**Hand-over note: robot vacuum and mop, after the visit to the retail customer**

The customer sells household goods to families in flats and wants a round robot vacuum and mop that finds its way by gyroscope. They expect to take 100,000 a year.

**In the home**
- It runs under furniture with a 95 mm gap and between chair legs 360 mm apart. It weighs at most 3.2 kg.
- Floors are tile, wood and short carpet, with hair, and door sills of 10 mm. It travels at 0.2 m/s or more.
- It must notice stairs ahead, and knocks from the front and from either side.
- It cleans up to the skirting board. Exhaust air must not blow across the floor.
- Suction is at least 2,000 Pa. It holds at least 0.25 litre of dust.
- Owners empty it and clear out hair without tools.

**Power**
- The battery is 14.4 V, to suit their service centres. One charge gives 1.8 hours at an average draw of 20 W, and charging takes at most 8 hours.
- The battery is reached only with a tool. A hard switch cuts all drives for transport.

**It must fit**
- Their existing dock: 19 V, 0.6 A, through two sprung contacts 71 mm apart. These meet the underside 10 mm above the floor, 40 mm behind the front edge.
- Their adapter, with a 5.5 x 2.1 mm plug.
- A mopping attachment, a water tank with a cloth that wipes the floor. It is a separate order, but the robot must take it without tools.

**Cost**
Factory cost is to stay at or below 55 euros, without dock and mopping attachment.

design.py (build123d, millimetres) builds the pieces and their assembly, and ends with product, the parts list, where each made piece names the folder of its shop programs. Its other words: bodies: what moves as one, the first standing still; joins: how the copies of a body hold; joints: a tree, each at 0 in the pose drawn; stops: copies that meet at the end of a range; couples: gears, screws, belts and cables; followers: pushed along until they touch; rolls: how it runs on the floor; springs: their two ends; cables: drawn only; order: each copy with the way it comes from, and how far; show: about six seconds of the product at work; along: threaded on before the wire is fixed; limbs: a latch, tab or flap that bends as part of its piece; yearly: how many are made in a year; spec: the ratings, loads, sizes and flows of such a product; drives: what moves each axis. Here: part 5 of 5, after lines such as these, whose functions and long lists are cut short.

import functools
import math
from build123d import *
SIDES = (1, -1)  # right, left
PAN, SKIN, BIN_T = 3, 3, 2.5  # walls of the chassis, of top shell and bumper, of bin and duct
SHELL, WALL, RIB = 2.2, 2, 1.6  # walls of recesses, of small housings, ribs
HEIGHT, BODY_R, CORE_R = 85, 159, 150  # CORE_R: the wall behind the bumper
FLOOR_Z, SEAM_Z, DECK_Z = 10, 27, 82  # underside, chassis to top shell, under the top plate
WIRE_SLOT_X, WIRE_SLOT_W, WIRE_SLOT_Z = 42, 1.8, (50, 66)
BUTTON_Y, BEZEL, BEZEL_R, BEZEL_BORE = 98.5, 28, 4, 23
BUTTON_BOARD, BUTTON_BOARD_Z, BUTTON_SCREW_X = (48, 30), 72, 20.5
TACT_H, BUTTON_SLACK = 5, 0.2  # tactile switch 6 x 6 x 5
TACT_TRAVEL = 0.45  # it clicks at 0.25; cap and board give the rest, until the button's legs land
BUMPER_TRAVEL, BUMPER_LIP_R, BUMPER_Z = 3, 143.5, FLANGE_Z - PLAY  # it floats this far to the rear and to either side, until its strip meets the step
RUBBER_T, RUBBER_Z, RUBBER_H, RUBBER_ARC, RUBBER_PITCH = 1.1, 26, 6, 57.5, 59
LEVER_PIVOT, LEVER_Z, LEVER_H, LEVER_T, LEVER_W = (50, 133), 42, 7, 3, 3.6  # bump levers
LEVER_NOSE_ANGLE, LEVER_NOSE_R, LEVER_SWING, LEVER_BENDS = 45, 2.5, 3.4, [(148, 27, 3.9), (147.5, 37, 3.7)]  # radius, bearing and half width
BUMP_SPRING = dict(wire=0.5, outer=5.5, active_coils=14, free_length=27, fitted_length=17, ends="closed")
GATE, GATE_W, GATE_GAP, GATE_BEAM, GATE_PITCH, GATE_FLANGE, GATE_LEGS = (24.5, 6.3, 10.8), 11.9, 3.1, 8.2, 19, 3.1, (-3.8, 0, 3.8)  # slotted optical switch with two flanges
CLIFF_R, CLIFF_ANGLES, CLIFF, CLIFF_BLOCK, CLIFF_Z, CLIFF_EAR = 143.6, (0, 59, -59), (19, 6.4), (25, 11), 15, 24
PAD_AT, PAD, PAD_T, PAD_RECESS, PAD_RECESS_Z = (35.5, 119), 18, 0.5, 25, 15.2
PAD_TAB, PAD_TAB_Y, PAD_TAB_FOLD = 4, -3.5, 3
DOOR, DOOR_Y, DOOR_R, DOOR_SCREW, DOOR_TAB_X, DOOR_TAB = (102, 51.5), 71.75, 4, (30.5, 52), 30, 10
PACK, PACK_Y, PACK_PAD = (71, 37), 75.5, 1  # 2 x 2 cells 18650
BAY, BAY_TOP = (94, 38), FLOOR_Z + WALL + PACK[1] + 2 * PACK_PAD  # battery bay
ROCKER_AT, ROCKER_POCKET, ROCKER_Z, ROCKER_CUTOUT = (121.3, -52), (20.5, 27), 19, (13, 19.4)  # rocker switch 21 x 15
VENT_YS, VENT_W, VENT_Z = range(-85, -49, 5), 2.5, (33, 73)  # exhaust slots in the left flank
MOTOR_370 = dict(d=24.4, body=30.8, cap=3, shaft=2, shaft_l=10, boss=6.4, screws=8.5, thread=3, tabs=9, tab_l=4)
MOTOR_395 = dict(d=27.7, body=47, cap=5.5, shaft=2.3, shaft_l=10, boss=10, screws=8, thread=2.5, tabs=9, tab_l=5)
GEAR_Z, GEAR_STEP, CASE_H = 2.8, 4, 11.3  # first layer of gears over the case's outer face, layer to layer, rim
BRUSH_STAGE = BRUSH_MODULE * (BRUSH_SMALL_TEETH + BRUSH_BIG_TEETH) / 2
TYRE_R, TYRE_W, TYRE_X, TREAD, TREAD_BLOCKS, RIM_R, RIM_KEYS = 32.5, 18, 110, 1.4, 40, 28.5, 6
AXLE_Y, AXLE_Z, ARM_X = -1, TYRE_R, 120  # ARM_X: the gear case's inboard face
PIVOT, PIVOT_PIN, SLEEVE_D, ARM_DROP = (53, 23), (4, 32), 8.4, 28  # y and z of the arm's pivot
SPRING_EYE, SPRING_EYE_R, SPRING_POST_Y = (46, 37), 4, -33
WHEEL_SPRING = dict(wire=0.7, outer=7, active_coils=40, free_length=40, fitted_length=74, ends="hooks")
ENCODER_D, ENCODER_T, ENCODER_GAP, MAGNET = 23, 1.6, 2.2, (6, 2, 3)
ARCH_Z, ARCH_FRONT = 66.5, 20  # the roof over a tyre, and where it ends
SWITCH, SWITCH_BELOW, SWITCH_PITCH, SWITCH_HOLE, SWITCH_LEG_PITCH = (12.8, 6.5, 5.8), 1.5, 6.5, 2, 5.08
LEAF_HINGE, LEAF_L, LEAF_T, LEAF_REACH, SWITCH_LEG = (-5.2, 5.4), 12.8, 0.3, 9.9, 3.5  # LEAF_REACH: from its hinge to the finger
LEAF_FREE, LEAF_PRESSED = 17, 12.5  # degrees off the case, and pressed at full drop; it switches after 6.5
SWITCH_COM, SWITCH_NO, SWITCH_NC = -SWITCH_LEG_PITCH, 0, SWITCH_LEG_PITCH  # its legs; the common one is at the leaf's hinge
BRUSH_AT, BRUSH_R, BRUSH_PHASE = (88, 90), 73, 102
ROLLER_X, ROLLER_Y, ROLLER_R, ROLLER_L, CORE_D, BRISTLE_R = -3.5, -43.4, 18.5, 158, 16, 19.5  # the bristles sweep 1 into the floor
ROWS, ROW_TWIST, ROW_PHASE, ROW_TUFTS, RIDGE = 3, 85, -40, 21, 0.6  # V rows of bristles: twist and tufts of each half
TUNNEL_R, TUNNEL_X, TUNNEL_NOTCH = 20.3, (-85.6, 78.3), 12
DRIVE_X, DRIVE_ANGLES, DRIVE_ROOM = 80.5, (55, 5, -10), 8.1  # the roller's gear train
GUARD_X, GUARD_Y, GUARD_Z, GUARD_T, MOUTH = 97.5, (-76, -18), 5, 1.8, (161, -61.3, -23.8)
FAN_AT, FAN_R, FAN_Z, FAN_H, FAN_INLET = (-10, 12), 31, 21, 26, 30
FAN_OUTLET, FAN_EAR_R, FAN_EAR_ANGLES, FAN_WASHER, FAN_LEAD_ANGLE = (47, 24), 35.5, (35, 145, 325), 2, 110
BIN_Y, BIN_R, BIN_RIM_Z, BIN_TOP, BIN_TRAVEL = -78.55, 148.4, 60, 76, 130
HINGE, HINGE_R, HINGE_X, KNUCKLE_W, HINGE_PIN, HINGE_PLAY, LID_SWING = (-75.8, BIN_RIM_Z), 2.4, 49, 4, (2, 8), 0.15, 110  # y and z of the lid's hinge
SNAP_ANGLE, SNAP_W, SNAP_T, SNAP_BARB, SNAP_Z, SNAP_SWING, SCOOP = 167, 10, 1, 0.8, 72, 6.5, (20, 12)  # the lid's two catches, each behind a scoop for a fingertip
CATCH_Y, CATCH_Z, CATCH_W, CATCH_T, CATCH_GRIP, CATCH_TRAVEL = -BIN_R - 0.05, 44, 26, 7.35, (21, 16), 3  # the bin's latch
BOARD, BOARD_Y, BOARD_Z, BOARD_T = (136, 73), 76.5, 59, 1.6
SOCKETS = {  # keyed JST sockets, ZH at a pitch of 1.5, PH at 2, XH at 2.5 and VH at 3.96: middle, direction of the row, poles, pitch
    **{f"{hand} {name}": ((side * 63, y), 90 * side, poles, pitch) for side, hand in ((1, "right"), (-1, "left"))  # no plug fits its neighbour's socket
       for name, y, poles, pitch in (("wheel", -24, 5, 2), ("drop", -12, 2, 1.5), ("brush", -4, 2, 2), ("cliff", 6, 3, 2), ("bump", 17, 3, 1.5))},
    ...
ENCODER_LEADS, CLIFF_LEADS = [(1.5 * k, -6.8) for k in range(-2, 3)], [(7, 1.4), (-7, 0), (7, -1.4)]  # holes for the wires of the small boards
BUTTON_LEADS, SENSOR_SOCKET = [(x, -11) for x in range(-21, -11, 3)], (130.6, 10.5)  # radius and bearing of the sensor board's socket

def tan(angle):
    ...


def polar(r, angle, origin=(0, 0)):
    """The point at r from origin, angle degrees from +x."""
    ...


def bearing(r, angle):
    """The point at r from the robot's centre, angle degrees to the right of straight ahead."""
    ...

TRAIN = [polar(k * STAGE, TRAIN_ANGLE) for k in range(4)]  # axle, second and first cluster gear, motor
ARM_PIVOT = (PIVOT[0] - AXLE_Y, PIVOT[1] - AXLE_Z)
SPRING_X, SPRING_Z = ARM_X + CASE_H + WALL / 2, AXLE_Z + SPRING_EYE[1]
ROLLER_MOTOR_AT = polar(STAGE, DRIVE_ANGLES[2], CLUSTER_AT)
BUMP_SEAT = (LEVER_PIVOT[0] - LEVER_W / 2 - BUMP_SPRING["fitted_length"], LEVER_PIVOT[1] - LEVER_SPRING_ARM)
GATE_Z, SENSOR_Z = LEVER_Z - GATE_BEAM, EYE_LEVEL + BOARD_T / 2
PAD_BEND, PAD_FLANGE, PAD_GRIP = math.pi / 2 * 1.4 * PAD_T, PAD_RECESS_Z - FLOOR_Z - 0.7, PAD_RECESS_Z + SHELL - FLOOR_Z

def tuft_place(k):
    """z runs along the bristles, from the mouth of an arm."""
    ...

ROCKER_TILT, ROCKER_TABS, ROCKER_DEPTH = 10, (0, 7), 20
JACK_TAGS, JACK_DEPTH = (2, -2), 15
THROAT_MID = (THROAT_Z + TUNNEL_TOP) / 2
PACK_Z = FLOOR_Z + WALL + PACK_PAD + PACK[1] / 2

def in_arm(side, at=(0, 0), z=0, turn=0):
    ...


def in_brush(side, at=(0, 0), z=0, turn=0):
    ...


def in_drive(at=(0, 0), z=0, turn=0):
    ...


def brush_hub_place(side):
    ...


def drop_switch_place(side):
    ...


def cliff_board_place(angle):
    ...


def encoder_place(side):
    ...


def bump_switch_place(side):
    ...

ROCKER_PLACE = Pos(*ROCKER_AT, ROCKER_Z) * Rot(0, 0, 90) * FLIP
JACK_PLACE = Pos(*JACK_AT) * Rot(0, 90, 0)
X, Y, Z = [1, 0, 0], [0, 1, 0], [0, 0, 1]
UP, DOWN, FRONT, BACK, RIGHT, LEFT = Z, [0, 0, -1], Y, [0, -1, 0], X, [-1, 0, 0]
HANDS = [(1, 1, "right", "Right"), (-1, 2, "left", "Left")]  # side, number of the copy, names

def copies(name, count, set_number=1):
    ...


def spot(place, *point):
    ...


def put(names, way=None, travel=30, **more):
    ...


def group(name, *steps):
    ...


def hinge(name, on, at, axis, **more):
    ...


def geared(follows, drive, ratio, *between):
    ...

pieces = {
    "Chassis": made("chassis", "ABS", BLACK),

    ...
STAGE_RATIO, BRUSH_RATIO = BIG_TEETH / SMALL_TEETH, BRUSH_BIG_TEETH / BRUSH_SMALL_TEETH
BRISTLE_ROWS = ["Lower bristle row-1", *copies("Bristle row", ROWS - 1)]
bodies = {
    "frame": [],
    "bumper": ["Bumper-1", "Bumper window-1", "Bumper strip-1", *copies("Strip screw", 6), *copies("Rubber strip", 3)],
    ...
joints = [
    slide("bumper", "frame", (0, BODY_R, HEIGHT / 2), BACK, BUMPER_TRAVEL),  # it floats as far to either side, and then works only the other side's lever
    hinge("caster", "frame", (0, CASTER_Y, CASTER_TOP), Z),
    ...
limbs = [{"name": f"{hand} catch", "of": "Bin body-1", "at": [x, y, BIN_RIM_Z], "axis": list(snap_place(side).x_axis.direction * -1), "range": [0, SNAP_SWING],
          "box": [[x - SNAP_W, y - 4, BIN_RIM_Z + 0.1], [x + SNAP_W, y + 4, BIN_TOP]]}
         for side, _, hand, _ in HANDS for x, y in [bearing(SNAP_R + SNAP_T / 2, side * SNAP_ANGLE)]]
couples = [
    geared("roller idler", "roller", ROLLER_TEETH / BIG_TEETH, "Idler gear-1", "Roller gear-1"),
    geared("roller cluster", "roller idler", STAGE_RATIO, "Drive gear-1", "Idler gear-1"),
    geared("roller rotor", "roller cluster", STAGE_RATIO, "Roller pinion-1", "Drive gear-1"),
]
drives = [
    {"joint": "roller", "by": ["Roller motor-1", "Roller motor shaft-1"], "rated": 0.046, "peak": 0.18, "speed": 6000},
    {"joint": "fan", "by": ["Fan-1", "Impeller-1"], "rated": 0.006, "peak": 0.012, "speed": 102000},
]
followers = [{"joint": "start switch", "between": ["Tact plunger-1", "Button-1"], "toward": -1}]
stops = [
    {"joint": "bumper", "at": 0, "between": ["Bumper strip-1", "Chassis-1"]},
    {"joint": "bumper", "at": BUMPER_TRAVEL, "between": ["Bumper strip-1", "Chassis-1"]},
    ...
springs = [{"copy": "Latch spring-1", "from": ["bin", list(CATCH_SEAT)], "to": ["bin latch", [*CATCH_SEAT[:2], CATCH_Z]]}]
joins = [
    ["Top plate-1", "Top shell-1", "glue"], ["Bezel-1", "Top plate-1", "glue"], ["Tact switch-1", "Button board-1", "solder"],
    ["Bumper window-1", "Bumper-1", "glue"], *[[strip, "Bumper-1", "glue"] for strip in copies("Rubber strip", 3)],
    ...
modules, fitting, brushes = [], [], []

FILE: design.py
for side, n, hand, Hand in HANDS:
    out, inward = [side, 0, 0], [-side, 0, 0]
    case, lid, carrier = f"{Hand} arm case-1", f"{Hand} arm lid-1", f"{Hand} carrier-1"
    arm, wheel, brush, lever = (f"{hand} {name}" for name in ("arm", "wheel", "brush", "lever"))
    bushes = copies("Axle bush", 2, n)
    bodies |= {
        arm: [case, lid, *copies("Arm lid screw", 4, n), f"Wheel motor-{n}", *copies("Wheel motor screw", 2, n), f"Encoder board-{n}", f"First pin-{n}", f"Second pin-{n}", *bushes],
        wheel: [f"Axle-{n}", f"Axle gear-{n}", f"Wheel hub-{n}", f"Tyre-{n}", f"Hub screw-{n}"],
        f"{wheel} second gear": [f"Second gear-{n}"],
        f"{wheel} first gear": [f"First gear-{n}"],
        f"{wheel} rotor": [f"Wheel motor shaft-{n}", f"Wheel pinion-{n}", f"Encoder magnet-{n}"],
        f"{hand} drop switch": [f"Drop leaf-{n}"],
        brush: [f"Brush spindle-{n}", f"Brush hub-{n}", *copies("Tuft", 3, n)],
        f"{brush} gear": [f"Brush gear-{n}"],
        f"{brush} rotor": [f"Brush motor shaft-{n}", f"Brush pinion-{n}"],
        lever: [f"Bump lever-{n}"],
    }
    joints += [
        hinge(arm, "frame", spot(in_arm(side, ARM_PIVOT, -8)), X, range=[0, ARM_DROP], lifted=True),
        hinge(wheel, arm, (side * TYRE_X, AXLE_Y, AXLE_Z), X),
        hinge(f"{wheel} second gear", arm, spot(in_arm(side, TRAIN[1], GEAR_Z + GEAR_STEP)), X),
        hinge(f"{wheel} first gear", arm, spot(in_arm(side, TRAIN[2], GEAR_Z)), X),
        hinge(f"{wheel} rotor", arm, spot(in_arm(side, TRAIN[3])), X),
        hinge(f"{hand} drop switch", "frame", spot(drop_switch_place(side), *LEAF_HINGE, SWITCH[2] / 2), X, range=[0, LEAF_FREE]),
        hinge(brush, "frame", spot(in_brush(side)), Z),
        hinge(f"{brush} gear", "frame", spot(in_brush(side, (BRUSH_STAGE, 0), GEAR_Z)), Z),
        hinge(f"{brush} rotor", "frame", spot(in_brush(side, z=CASE_H + WALL)), Z),
        hinge(lever, "frame", (side * LEVER_PIVOT[0], LEVER_PIVOT[1], LEVER_Z), [0, 0, -side], range=[0, LEVER_SWING]),
    ]
    couples += [
        geared(f"{wheel} second gear", wheel, STAGE_RATIO, f"Second gear-{n}", f"Axle gear-{n}"),
        geared(f"{wheel} first gear", f"{wheel} second gear", STAGE_RATIO, f"First gear-{n}", f"Second gear-{n}"),
        geared(f"{wheel} rotor", f"{wheel} first gear", STAGE_RATIO, f"Wheel pinion-{n}", f"First gear-{n}"),
        geared(f"{brush} gear", brush, BRUSH_RATIO, f"Brush gear-{n}", f"Brush spindle-{n}"),
        geared(f"{brush} rotor", f"{brush} gear", BRUSH_RATIO, f"Brush pinion-{n}", f"Brush gear-{n}"),
    ]
    drives += [
        {"joint": wheel, "by": [f"Wheel motor-{n}", f"Wheel motor shaft-{n}"], "rated": 0.14, "peak": 0.5, "speed": 480},
        {"joint": brush, "by": [f"Brush motor-{n}", f"Brush motor shaft-{n}"], "rated": 0.05, "peak": 0.29, "speed": 900},
    ]
    followers += [
        {"joint": f"{hand} drop switch", "between": [f"Drop leaf-{n}", case], "toward": -1},
        {"joint": lever, "between": [f"Bump lever-{n}", "Bumper-1"], "toward": -1},
    ]
    stops += [{"joint": arm, "at": 0, "between": [case, "Chassis-1"]}, {"joint": arm, "at": ARM_DROP, "between": [case, carrier]},
              {"joint": lever, "at": 0, "between": [f"Bump lever-{n}", "Chassis-1"]}]
    springs += [
        {"copy": f"Wheel spring-{n}", "from": ["frame", [side * SPRING_X, SPRING_POST_Y, SPRING_Z]], "to": [arm, [side * SPRING_X, SPRING_POST_Y + WHEEL_SPRING["fitted_length"], SPRING_Z]]},
        {"copy": f"Bump spring-{n}", "from": ["frame", [side * BUMP_SEAT[0], BUMP_SEAT[1], LEVER_Z]], "to": [lever, [side * (BUMP_SEAT[0] + BUMP_SPRING["fitted_length"]), BUMP_SEAT[1], LEVER_Z]]},
    ]
    joins += [
        *[[piece, case, "press"] for piece in (*bushes, f"First pin-{n}", f"Second pin-{n}")],
        [f"Wheel pinion-{n}", f"Wheel motor shaft-{n}", "press"], [f"Encoder magnet-{n}", f"Wheel motor shaft-{n}", "glue"], [f"Encoder board-{n}", f"Wheel motor-{n}", "solder"],
        [f"Tyre-{n}", f"Wheel hub-{n}", "overmould"], [f"Axle gear-{n}", f"Axle-{n}", "press"],
        [f"Pivot pin-{n}", carrier, "press"], [f"Brush pin-{n}", f"Brush case-{n}", "press"], [f"Brush pinion-{n}", f"Brush motor shaft-{n}", "press"],
        [f"Hub screw-{n}", f"Axle-{n}", "glue"],  # a patch of thread lock, as on the motors' screws
        *[[screw, f"{name} motor-{n}", "glue"] for name in ("Wheel", "Brush") for screw in copies(f"{name} motor screw", 2, n)],
        *[[f"Brush hub-{n}", tuft, "overmould"] for tuft in copies("Tuft", 3, n)],
        [f"Brush hub-{n}", f"Brush spindle-{n}", "snap"], [f"Felt washer-{n}", "Chassis-1", "glue"],
    ]
    modules += [
        group(f"{hand} wheel module",
              put(case), put([bushes[0], f"First pin-{n}", f"Second pin-{n}"], out), put(bushes[1], inward),
              put([f"Wheel motor-{n}", f"Wheel motor shaft-{n}"], inward), put(copies("Wheel motor screw", 2, n), out), put(f"Wheel pinion-{n}", out),
              put(f"Encoder board-{n}", inward), put(f"Encoder magnet-{n}", inward),
              put(f"Axle-{n}", out, 40), put(f"First gear-{n}", out), put(f"Second gear-{n}", out), put(f"Axle gear-{n}", out), put(lid, out), put(copies("Arm lid screw", 4, n), out),
              group(f"{hand} tyred wheel", put(f"Wheel hub-{n}"), put(f"Tyre-{n}", out)), put(f"@{hand} tyred wheel", inward, 50), put(f"Hub screw-{n}", inward, 40),
              put(carrier, DOWN, 60), put(f"Pivot pin-{n}", inward, 70), put([f"Drop switch-{n}", f"Drop leaf-{n}"], FRONT), put(copies("Drop switch screw", 2, n), out, 50)),
        group(f"{hand} brush drive",
              put(f"Brush case-{n}"), put([f"Brush pin-{n}", f"Brush spindle-{n}"], UP), put(f"Brush gear-{n}", UP),
              group(f"{hand} brush motor", put(f"Brush lid-{n}"), put([f"Brush motor-{n}", f"Brush motor shaft-{n}"], UP), put(copies("Brush motor screw", 2, n), DOWN), put(f"Brush pinion-{n}", DOWN)),
              put(f"@{hand} brush motor", UP), put(copies("Brush lid screw", 2, n), UP, 50)),
    ]
    fitting += [
        put(f"@{hand} brush drive", UP, 80), put(copies("Brush case screw", 2, n), UP, 70),
        put(f"@{hand} wheel module", DOWN, 80), put([*copies("Carrier screw", 2, n), f"Carrier ear screw-{n}"], DOWN), put(f"Wheel spring-{n}", UP),
        put(f"Bump switch-{n}", UP, 60), put(copies("Bump switch screw", 2, n), UP, 60),
        group(f"{hand} bump lever", put(f"Bump lever-{n}"), put(f"Bump spring-{n}", inward)), put(f"@{hand} bump lever", UP, 60), put(f"Lever washer-{n}", UP, 60), put(f"Lever screw-{n}", UP, 60),
    ]
    brushes += [
        put(f"Felt washer-{n}", DOWN),
        group(f"{hand} side brush", put(f"Brush hub-{n}"),
              *[put(tuft, list((brush_hub_place(side) * tuft_place(k)).z_axis.direction)) for k, tuft in enumerate(copies("Tuft", 3, n))]),
        put(f"@{hand} side brush", DOWN),
    ]

order = [
    put("Chassis-1"), put(copies("Charging pad", 2), DOWN), put(copies("Cliff window", 6), UP, 60), put(copies("Cliff board", 3), UP, 60), put(["Rocker switch-1", "Rocker-1"], DOWN, 40),
    put(["Charging jack-1", "Jack nut-1"], UP, 45), put("Throat gasket-1", BACK, 60), put("Pack pad-2", DOWN, 50),
    group("caster", put("Caster swivel-1"), put("Caster stem-1", DOWN, 45), put("Caster wheel-1", DOWN), put("Caster axle-1", RIGHT, 40)), put("@caster", DOWN, 45),
    put("Caster clip-1", path=[[-8, 0, 0], [0, 0, 50]]),
    group("roller drive",
          put("Drive case-1"), put(copies("Drive pin", 2), RIGHT), put(["Hub bearing-1", "Hub bearing ring-1"], RIGHT),
          put(["Roller motor-1", "Roller motor shaft-1"], LEFT), put(copies("Roller motor screw", 2), RIGHT), put("Roller pinion-1", RIGHT),
          put("Drive gear-1", RIGHT), put("Roller gear-1", RIGHT), put("Idler gear-1", RIGHT),
          group("drive lid", put("Drive lid-1"), put(["Stub bearing-1", "Stub bearing ring-1"], LEFT)), put("@drive lid", RIGHT), put(copies("Drive lid screw", 3), RIGHT)),
    put("@roller drive", UP, 80), put(copies("Drive case screw", 2), UP, 70),
    *modules, *fitting,
    put(copies("Fan washer", 3), UP, 70), put(["Fan-1", "Impeller-1"], UP, 70), put(copies("Fan screw", 3), UP, 70), put("Exhaust foam-1", UP, 70), put("Fan gasket-1", UP, 40),
    group("air duct", put("Duct-1"), put("Duct cover-1", UP), put("Port gasket-1", BACK)), put("@air duct", UP, 40), put(copies("Duct screw", 4), UP, 40),
    put("Main board-1", UP), put(copies("Main board screw", 4), UP),
    group("bin", put("Bin cover-1"), group("latch", put("Bin latch-1")), put("Latch spring-1", UP, 60), put("@latch", path=[[0, 4, 0], [0, 0, 45]]),
          group("bin tub", put("Bin body-1"), put("Bin flap-1", path=[[0, -10, 0], [0, 0, 45]]), put("Rim gasket-1", UP)),
          put("@bin tub", UP, 70), put(copies("Bin screw", 2), UP, 60),
          group("lid", put("Bin lid-1"),
                group("filter", put("Filter frame-1"), put("Filter mesh-1", UP), put("Filter foam-1", UP), put("HEPA filter-1", UP), put("Filter gasket-1", UP)), put("@filter", DOWN)),
          put("@lid", UP, 45), put("Hinge pin-1", LEFT, 15), put("Hinge pin-2", RIGHT, 15)),
    put("@bin", BACK, BIN_TRAVEL),
    group("top", put("Top shell-1"), put("Sensor board-1", DOWN, 50), put(copies("Sensor board screw", 4), DOWN, 50),
          group("start board", put("Button board-1"), put(["Tact switch-1", "Tact plunger-1"], UP)), put("@start board", DOWN, 60), put(copies("Button board screw", 2), DOWN, 50)),
    put("@top", UP, 70), put(copies("Shell screw", 6), DOWN, 80),
    group("bumper", put("Bumper-1"), put("Bumper window-1", FRONT), *[put(strip, [*bearing(1, -k * RUBBER_PITCH), 0]) for k, strip in zip((-1, 0, 1), copies("Rubber strip", 3))]),
    put("@bumper", UP, 70), put("Bumper strip-1", DOWN), put(copies("Strip screw", 6), DOWN),
    put("Battery pack-1", DOWN, 60), group("door", put("Battery door-1"), put("Pack pad-1", UP)),
    put("@door", turn={"at": [0, DOOR_Y + DOOR[1] / 2, FLOOR_Z + WALL], "axis": X, "angle": 25}, path=[[0, -1.2, 0], [0, 0, -30]]), put(copies("Door screw", 2), DOWN),
    group("roller", put("Roller core-1"), *[put(row, [0, *polar(1, ROW_PHASE + 360 * k / ROWS - ROW_TWIST / 2)]) for k, row in enumerate(BRISTLE_ROWS)],
          put("Roller drive end-1", RIGHT), put("Roller idle end-1", LEFT), put("Roller pin-1", LEFT),
          group("roller bearing", put("Roller cap-1"), put("Roller bush-1", RIGHT)), put("@roller bearing", LEFT)),
    put("@roller", turn={"at": spot(in_drive(z=2)), "axis": Y, "angle": -7}, path=[[-4.5, 0, -1], [0, 0, -45]]),
    group("guard", put("Guard-1"), put("Lip-1", UP), put("Lip bar-1", UP), put(copies("Lip screw", 4), DOWN)),
    put("@guard", DOWN, turn={"at": [0, GUARD_Y[1], FLOOR_Z], "axis": X, "angle": 30}),
    *brushes,
    put("Button-1", UP), group("plate", put("Top plate-1"), put("Bezel-1", DOWN)), put("@plate", UP),
]

# ---------------------------------------------------------------- wiring
SIGNAL_D, LEAD_D, POWER_D, BEND = 1, 1.2, 1.5, 3.6  # wires of AWG 26, 24 and 20; bend radius in diameters
CORES = ["red", "black", "yellow", "white", "blue", "green", "orange", "grey"]
OVER, POWER_OVER = 71, 73.6  # heights at which wires turn above their plugs
LOOP_Y, LOOP_Z = 53, (74, 67.5)  # where the service loops turn back, and their heights out and back
DROP_WIRE = (93, 63)  # where the wire to a drop switch's common leg goes down, ahead of the wheel motor
BESIDE, BEHIND, AHEAD = BOARD[0] / 2 + 3, BOARD_Y - BOARD[1] / 2 - 6, BOARD_Y + BOARD[1] / 2 + 2.5  # where they go down past the main board


def poles(socket):
    """Number and place of each pole of a socket on the main board."""
    (x, y), turn, count, pitch = SOCKETS[socket]
    return [(k, *polar((k - (count - 1) / 2) * pitch, turn, (x, BOARD_Y + y))) for k in range(count)]


def wire(d, core, *corners, ends_on="frame"):
    """A wire that comes straight from the main board to its first corner, and runs on through the others in round bends."""
    x, y, z = corners[0]
    points = [Vector(x, y, BOARD_Z + BOARD_T * (z > BOARD_Z)), *map(Vector, corners)]
    ways = [(b - a).normalized() for a, b in zip(points, points[1:])]
    run = [(points[0], ways[0])]
    for corner, before, after in zip(points[1:], ways, ways[1:]):
        reach = BEND * d * tan(before.get_angle(after) / 2)
        run += [(corner - before * reach, before), (corner + after * reach, after)]
    run.append((points[-1], ways[-1]))
    carriers = ["frame"] * (len(run) - 3) + [ends_on] * 3
    return {"d": d, "finish": f"{CORES[core]} plastic", "through": [[body, list(at), list(way)] for body, (at, way) in zip(carriers, run)]}


def onto(terminal, z):
    """The last two corners of a wire that comes straight down or up from the height z."""
    return (*terminal[:2], z), terminal


def in_slot(z):
    return [(WIRE_SLOT_X, ARCH_FRONT + y, z) for y in (5, -9)]


def cliff_lead(angle, k):
    return spot(cliff_board_place(angle), *CLIFF_LEADS[k], 0)


# Each harness ends in a keyed plug on its socket; the wires are drawn to the board, without the plugs
# Rails: 14.4 V 7 A from the pack, through the fuse and the rocker, which cuts every drive (battery and rocker wires, on VH plugs for 10 A); all limits add up to 6.4 A.
#   5 V 1 A from a TPS5430 and 3.3 V 0.5 A from an AMS1117.
#   19 V 0.6 A from the dock or the jack (pad and jack wires) to a CN3704, which charges the pack at 0.5 A to 16.8 V by itself, ahead of the rocker, and watches its thermistor.
# Wheel motors, 1.2 A at stall: a DRV8870 each, limited to 0.65 A, which is 0.5 N m at the wheel; their Hall encoders go to timer inputs (five wires a wheel).
# Side brush motors, held to 0.6 A, and roller motor, held to 2.5 A: an AO3400A each, with a shunt, a free-wheel diode and a resettable fuse (two wires a motor).
# Fan, 1.1 A: its own driver, on 14.4 V, with PWM in and speed out (four wires).
# Drop switches (on COM and NO: a hanging wheel closes them), optical bump switches (three wires) and the start button: inputs with pull-ups. Four infrared receivers: timer and interrupt inputs.
# Cliff, obstacle and wall sensors: ADC inputs; one AO3400A pulses their emitters.
cables = []
for side, n, hand, Hand in HANDS:
    for k, x, y in poles(f"{hand} wheel"):
        down, pad = side * (BESIDE + 1.1 * k), spot(encoder_place(side), *ENCODER_LEADS[k], ENCODER_T)
        cables.append(wire(SIGNAL_D, k, (x, y, OVER), (down, y, OVER), (down, y, 32), (down, 22, 32), (down, *pad[1:]), pad, ends_on=f"{hand} arm"))
    common, normally_open = (spot(drop_switch_place(side), leg, 0.5 - SWITCH_BELOW - SWITCH_LEG, SWITCH[2] / 2) for leg in (SWITCH_COM, SWITCH_NO))
    under_motor = [(side * DROP_WIRE[0], DROP_WIRE[1], z) for z in (OVER, common[2])]
    for (k, x, y), corners in zip(poles(f"{hand} drop")[::side], (onto(normally_open, OVER), [*under_motor, common])):
        cables.append(wire(SIGNAL_D, k, (x, y, OVER), *corners))
    for k, x, y in poles(f"{hand} brush"):
        tag = spot(in_brush(side, (0, (1 - 2 * k) * MOTOR_370["tabs"]), CASE_H + WALL + MOTOR_370["body"] + MOTOR_370["tab_l"] - 0.7))
        cables.append(wire(LEAD_D, k, (x, y, tag[2]), tag))
    for k, x, y in poles(f"{hand} cliff"):
        low = 42 + 1.2 * k
        cables.append(wire(SIGNAL_D, k, (x, y, OVER - 0.6), (side * BESIDE, y, OVER - 0.6), (side * BESIDE, y, low), (side * (BRUSH_AT[0] - 4), BRUSH_AT[1] - 17, low),
                           *onto(cliff_lead(side * CLIFF_ANGLES[1], k), low)))
    for k, x, y in poles(f"{hand} bump"):
        leg, lane, high = spot(bump_switch_place(side), side * GATE_LEGS[k], 0, 0.5 - SWITCH_LEG), AHEAD + 1.3 * k, 50 + 1.3 * k
        cables.append(wire(SIGNAL_D, k, (x, y, OVER), (side * BESIDE, y, OVER), (side * BESIDE, y, high), (side * PAD_AT[0], lane - 9, high), (leg[0], lane + 3, high), (leg[0], lane + 3, leg[2]), leg))
for k, x, y in poles("front cliff"):
    lead = cliff_lead(0, k)
    cables.append(wire(SIGNAL_D, k, (x, y, OVER), (x + 7, AHEAD, OVER), (x + 7, AHEAD, 54 + 1.2 * k), (-5, 124, 48 + 1.2 * k), *onto(lead, 46 + 1.2 * k)))
for k, x, y in poles("pads"):
    tab = (SIDES[k] * (PAD_AT[0] + PAD / 2 - 2 * PAD_T - 1), PAD_AT[1] + PAD_TAB_Y, FLOOR_Z + PAD_GRIP + PAD_T)
    cables.append(wire(LEAD_D, k, (x, y, OVER), (x - 13 - k, AHEAD, OVER), (x - 13 - k, AHEAD, 57 - 9 * (1 - k)), *onto(tab, 34 + 14 * k)))
for k, x, y in poles("sensors"):  # this and the next harness lie in a loop over the main board, so that they are plugged with the top shell 120 above its seat
    (radius, angle), lane, turn = SENSOR_SOCKET, 2 + 1.2 * k, LOOP_Y + 1.2 * k
    pad = (*polar((k - 6) * 2, -angle, bearing(radius, angle)), SENSOR_Z - BOARD_T)
    cables.append(wire(SIGNAL_D, k % len(CORES), (x, y, LOOP_Z[0]), (x, turn, LOOP_Z[0]), (lane, turn, LOOP_Z[1]), (lane, AHEAD + 1, LOOP_Z[1]), (lane, AHEAD + 1, 54), *onto(pad, 54)))
for k, x, y in poles("button"):
    lead, turn = (BUTTON_LEADS[k][0], BUTTON_Y + BUTTON_LEADS[k][1], BUTTON_BOARD_Z), LOOP_Y - 5 - 1.5 * k
    cables.append(wire(SIGNAL_D, k, (x, y, LOOP_Z[0]), (x, turn, LOOP_Z[0]), (lead[0], turn, LOOP_Z[1]), *onto(lead, LOOP_Z[1])))
for k, x, y in poles("battery"):  # folded beside the pack, and long enough to unplug it with the pack out of its bay
    layer, low = PACK[0] / 2 + 2.5 + 2.5 * k, FLOOR_Z + 5
    loop = [(layer, PACK_Y + side * 5.8, z) for side, z in ((1, PACK_Z), (1, low), (-1, low), (-1, PACK_Z + 3 * k))]
    cables.append(wire(POWER_D, (0, 2, 1)[k], (x, y, BAY_TOP - 6), *loop, (PACK[0] / 2, PACK_Y - 5.8, PACK_Z + 5 + 4 * k)))

for k, x, y in poles("roller"):
    tag = spot(in_drive(polar(SIDES[k] * MOTOR_395["tabs"], 90 + DRIVE_ANGLES[2], ROLLER_MOTOR_AT), 1.2 - MOTOR_395["body"] - MOTOR_395["tab_l"]))
    cables.append(wire(POWER_D, k, (x, y, POWER_OVER), (x, BEHIND, POWER_OVER), (x, BEHIND, tag[2]), (tag[0], BEHIND - 14, tag[2]), tag))
for k, x, y in poles("rocker"):
    low = 61 + 2 * k
    cables.append(wire(POWER_D, 0, (x, y, OVER - 4), (x, BEHIND + 2, OVER - 4), *in_slot(low), (DRIVE_X + 8, ROLLER_Y - 2, low), *onto(spot(ROCKER_PLACE, ROCKER_TABS[k], 0, -ROCKER_DEPTH), low)))
for k, x, y in poles("jack"):
    tag, low = spot(JACK_PLACE, JACK_TAGS[k], 0, 1.2 - JACK_DEPTH), 51.5 + 1.5 * k
    cables.append(wire(LEAD_D, k, (x, y, OVER), (x, BEHIND + 2, OVER), (x, BEHIND + 2, low), *in_slot(low), (DRIVE_X - 2, ROCKER_AT[1] - 7, low + 2), (tag[0], ROCKER_AT[1] - 7, tag[2]), tag))
for k, x, y in poles("fan"):
    low = FAN_Z + 12.5 - 1.4 * k
    cables.append(wire(LEAD_D, 3 - k, (x, y, OVER), (x, BEHIND + 2, OVER), (x, BEHIND + 2, low), *[(*polar(r, FAN_LEAD_ANGLE, FAN_AT), low) for r in (FAN_R + 9, FAN_R)]))

product = {
    "name": "Robot vacuum and mop with gyroscope navigation",  # to mop, a water tank takes the bin's place; tank and dock are left out
    "yearly": 100000,
    "pieces": pieces,
    "bodies": bodies,
    "joins": joins,
    "joints": joints,
    "stops": stops,
    "limbs": limbs,
    "couples": couples,
    "followers": followers,
    "springs": springs,
    "drives": drives,
    "cables": cables,
    "rolls": {"along": Y, "wheels": [["right wheel", "Tyre-1"], ["left wheel", "Tyre-2"], ["caster wheel", "Caster wheel-1"]]},
    "order": order,
    "show": [
        {"move": {"button": BUTTON_SLACK + TACT_TRAVEL}, "seconds": 0.3},
        {"move": {"button": 0, "fan": 1440}, "seconds": 0.3},
        {"move": {"roll": 300, "right brush": 1080, "left brush": -1080, "roller": -2880, "fan": 7200}, "seconds": 2.4, "steady": True},
        {"move": {"bumper": BUMPER_TRAVEL}, "seconds": 0.3},
        {"move": {"roll": 150, "bumper": 0, "caster": 180, "right brush": 1800, "left brush": -1800, "roller": -4320, "fan": 10800}, "seconds": 1.4},
        {"move": {"bin latch": CATCH_TRAVEL}, "seconds": 0.3},
        {"move": {"bin": BIN_TRAVEL}, "seconds": 0.8},
        {"move": {"right catch": SNAP_SWING, "left catch": SNAP_SWING}, "seconds": 0.2},
        {"move": {"bin lid": LID_SWING}, "seconds": 0.7},
    ],
    "spec": {"size": [None, None, HEIGHT], "grams": 2900, "volts": 14.4, "watts": 20, "run_hours": 1.8,
             "flows": [{"of": "air", "in": [0, ROLLER_Y - TUNNEL_R - 2, THROAT_MID], "out": [*polar(BODY_R - SKIN / 2, 180 - math.degrees(math.asin(VENT_YS[4] / (BODY_R - SKIN / 2)))), sum(VENT_Z) / 2]}]},
}
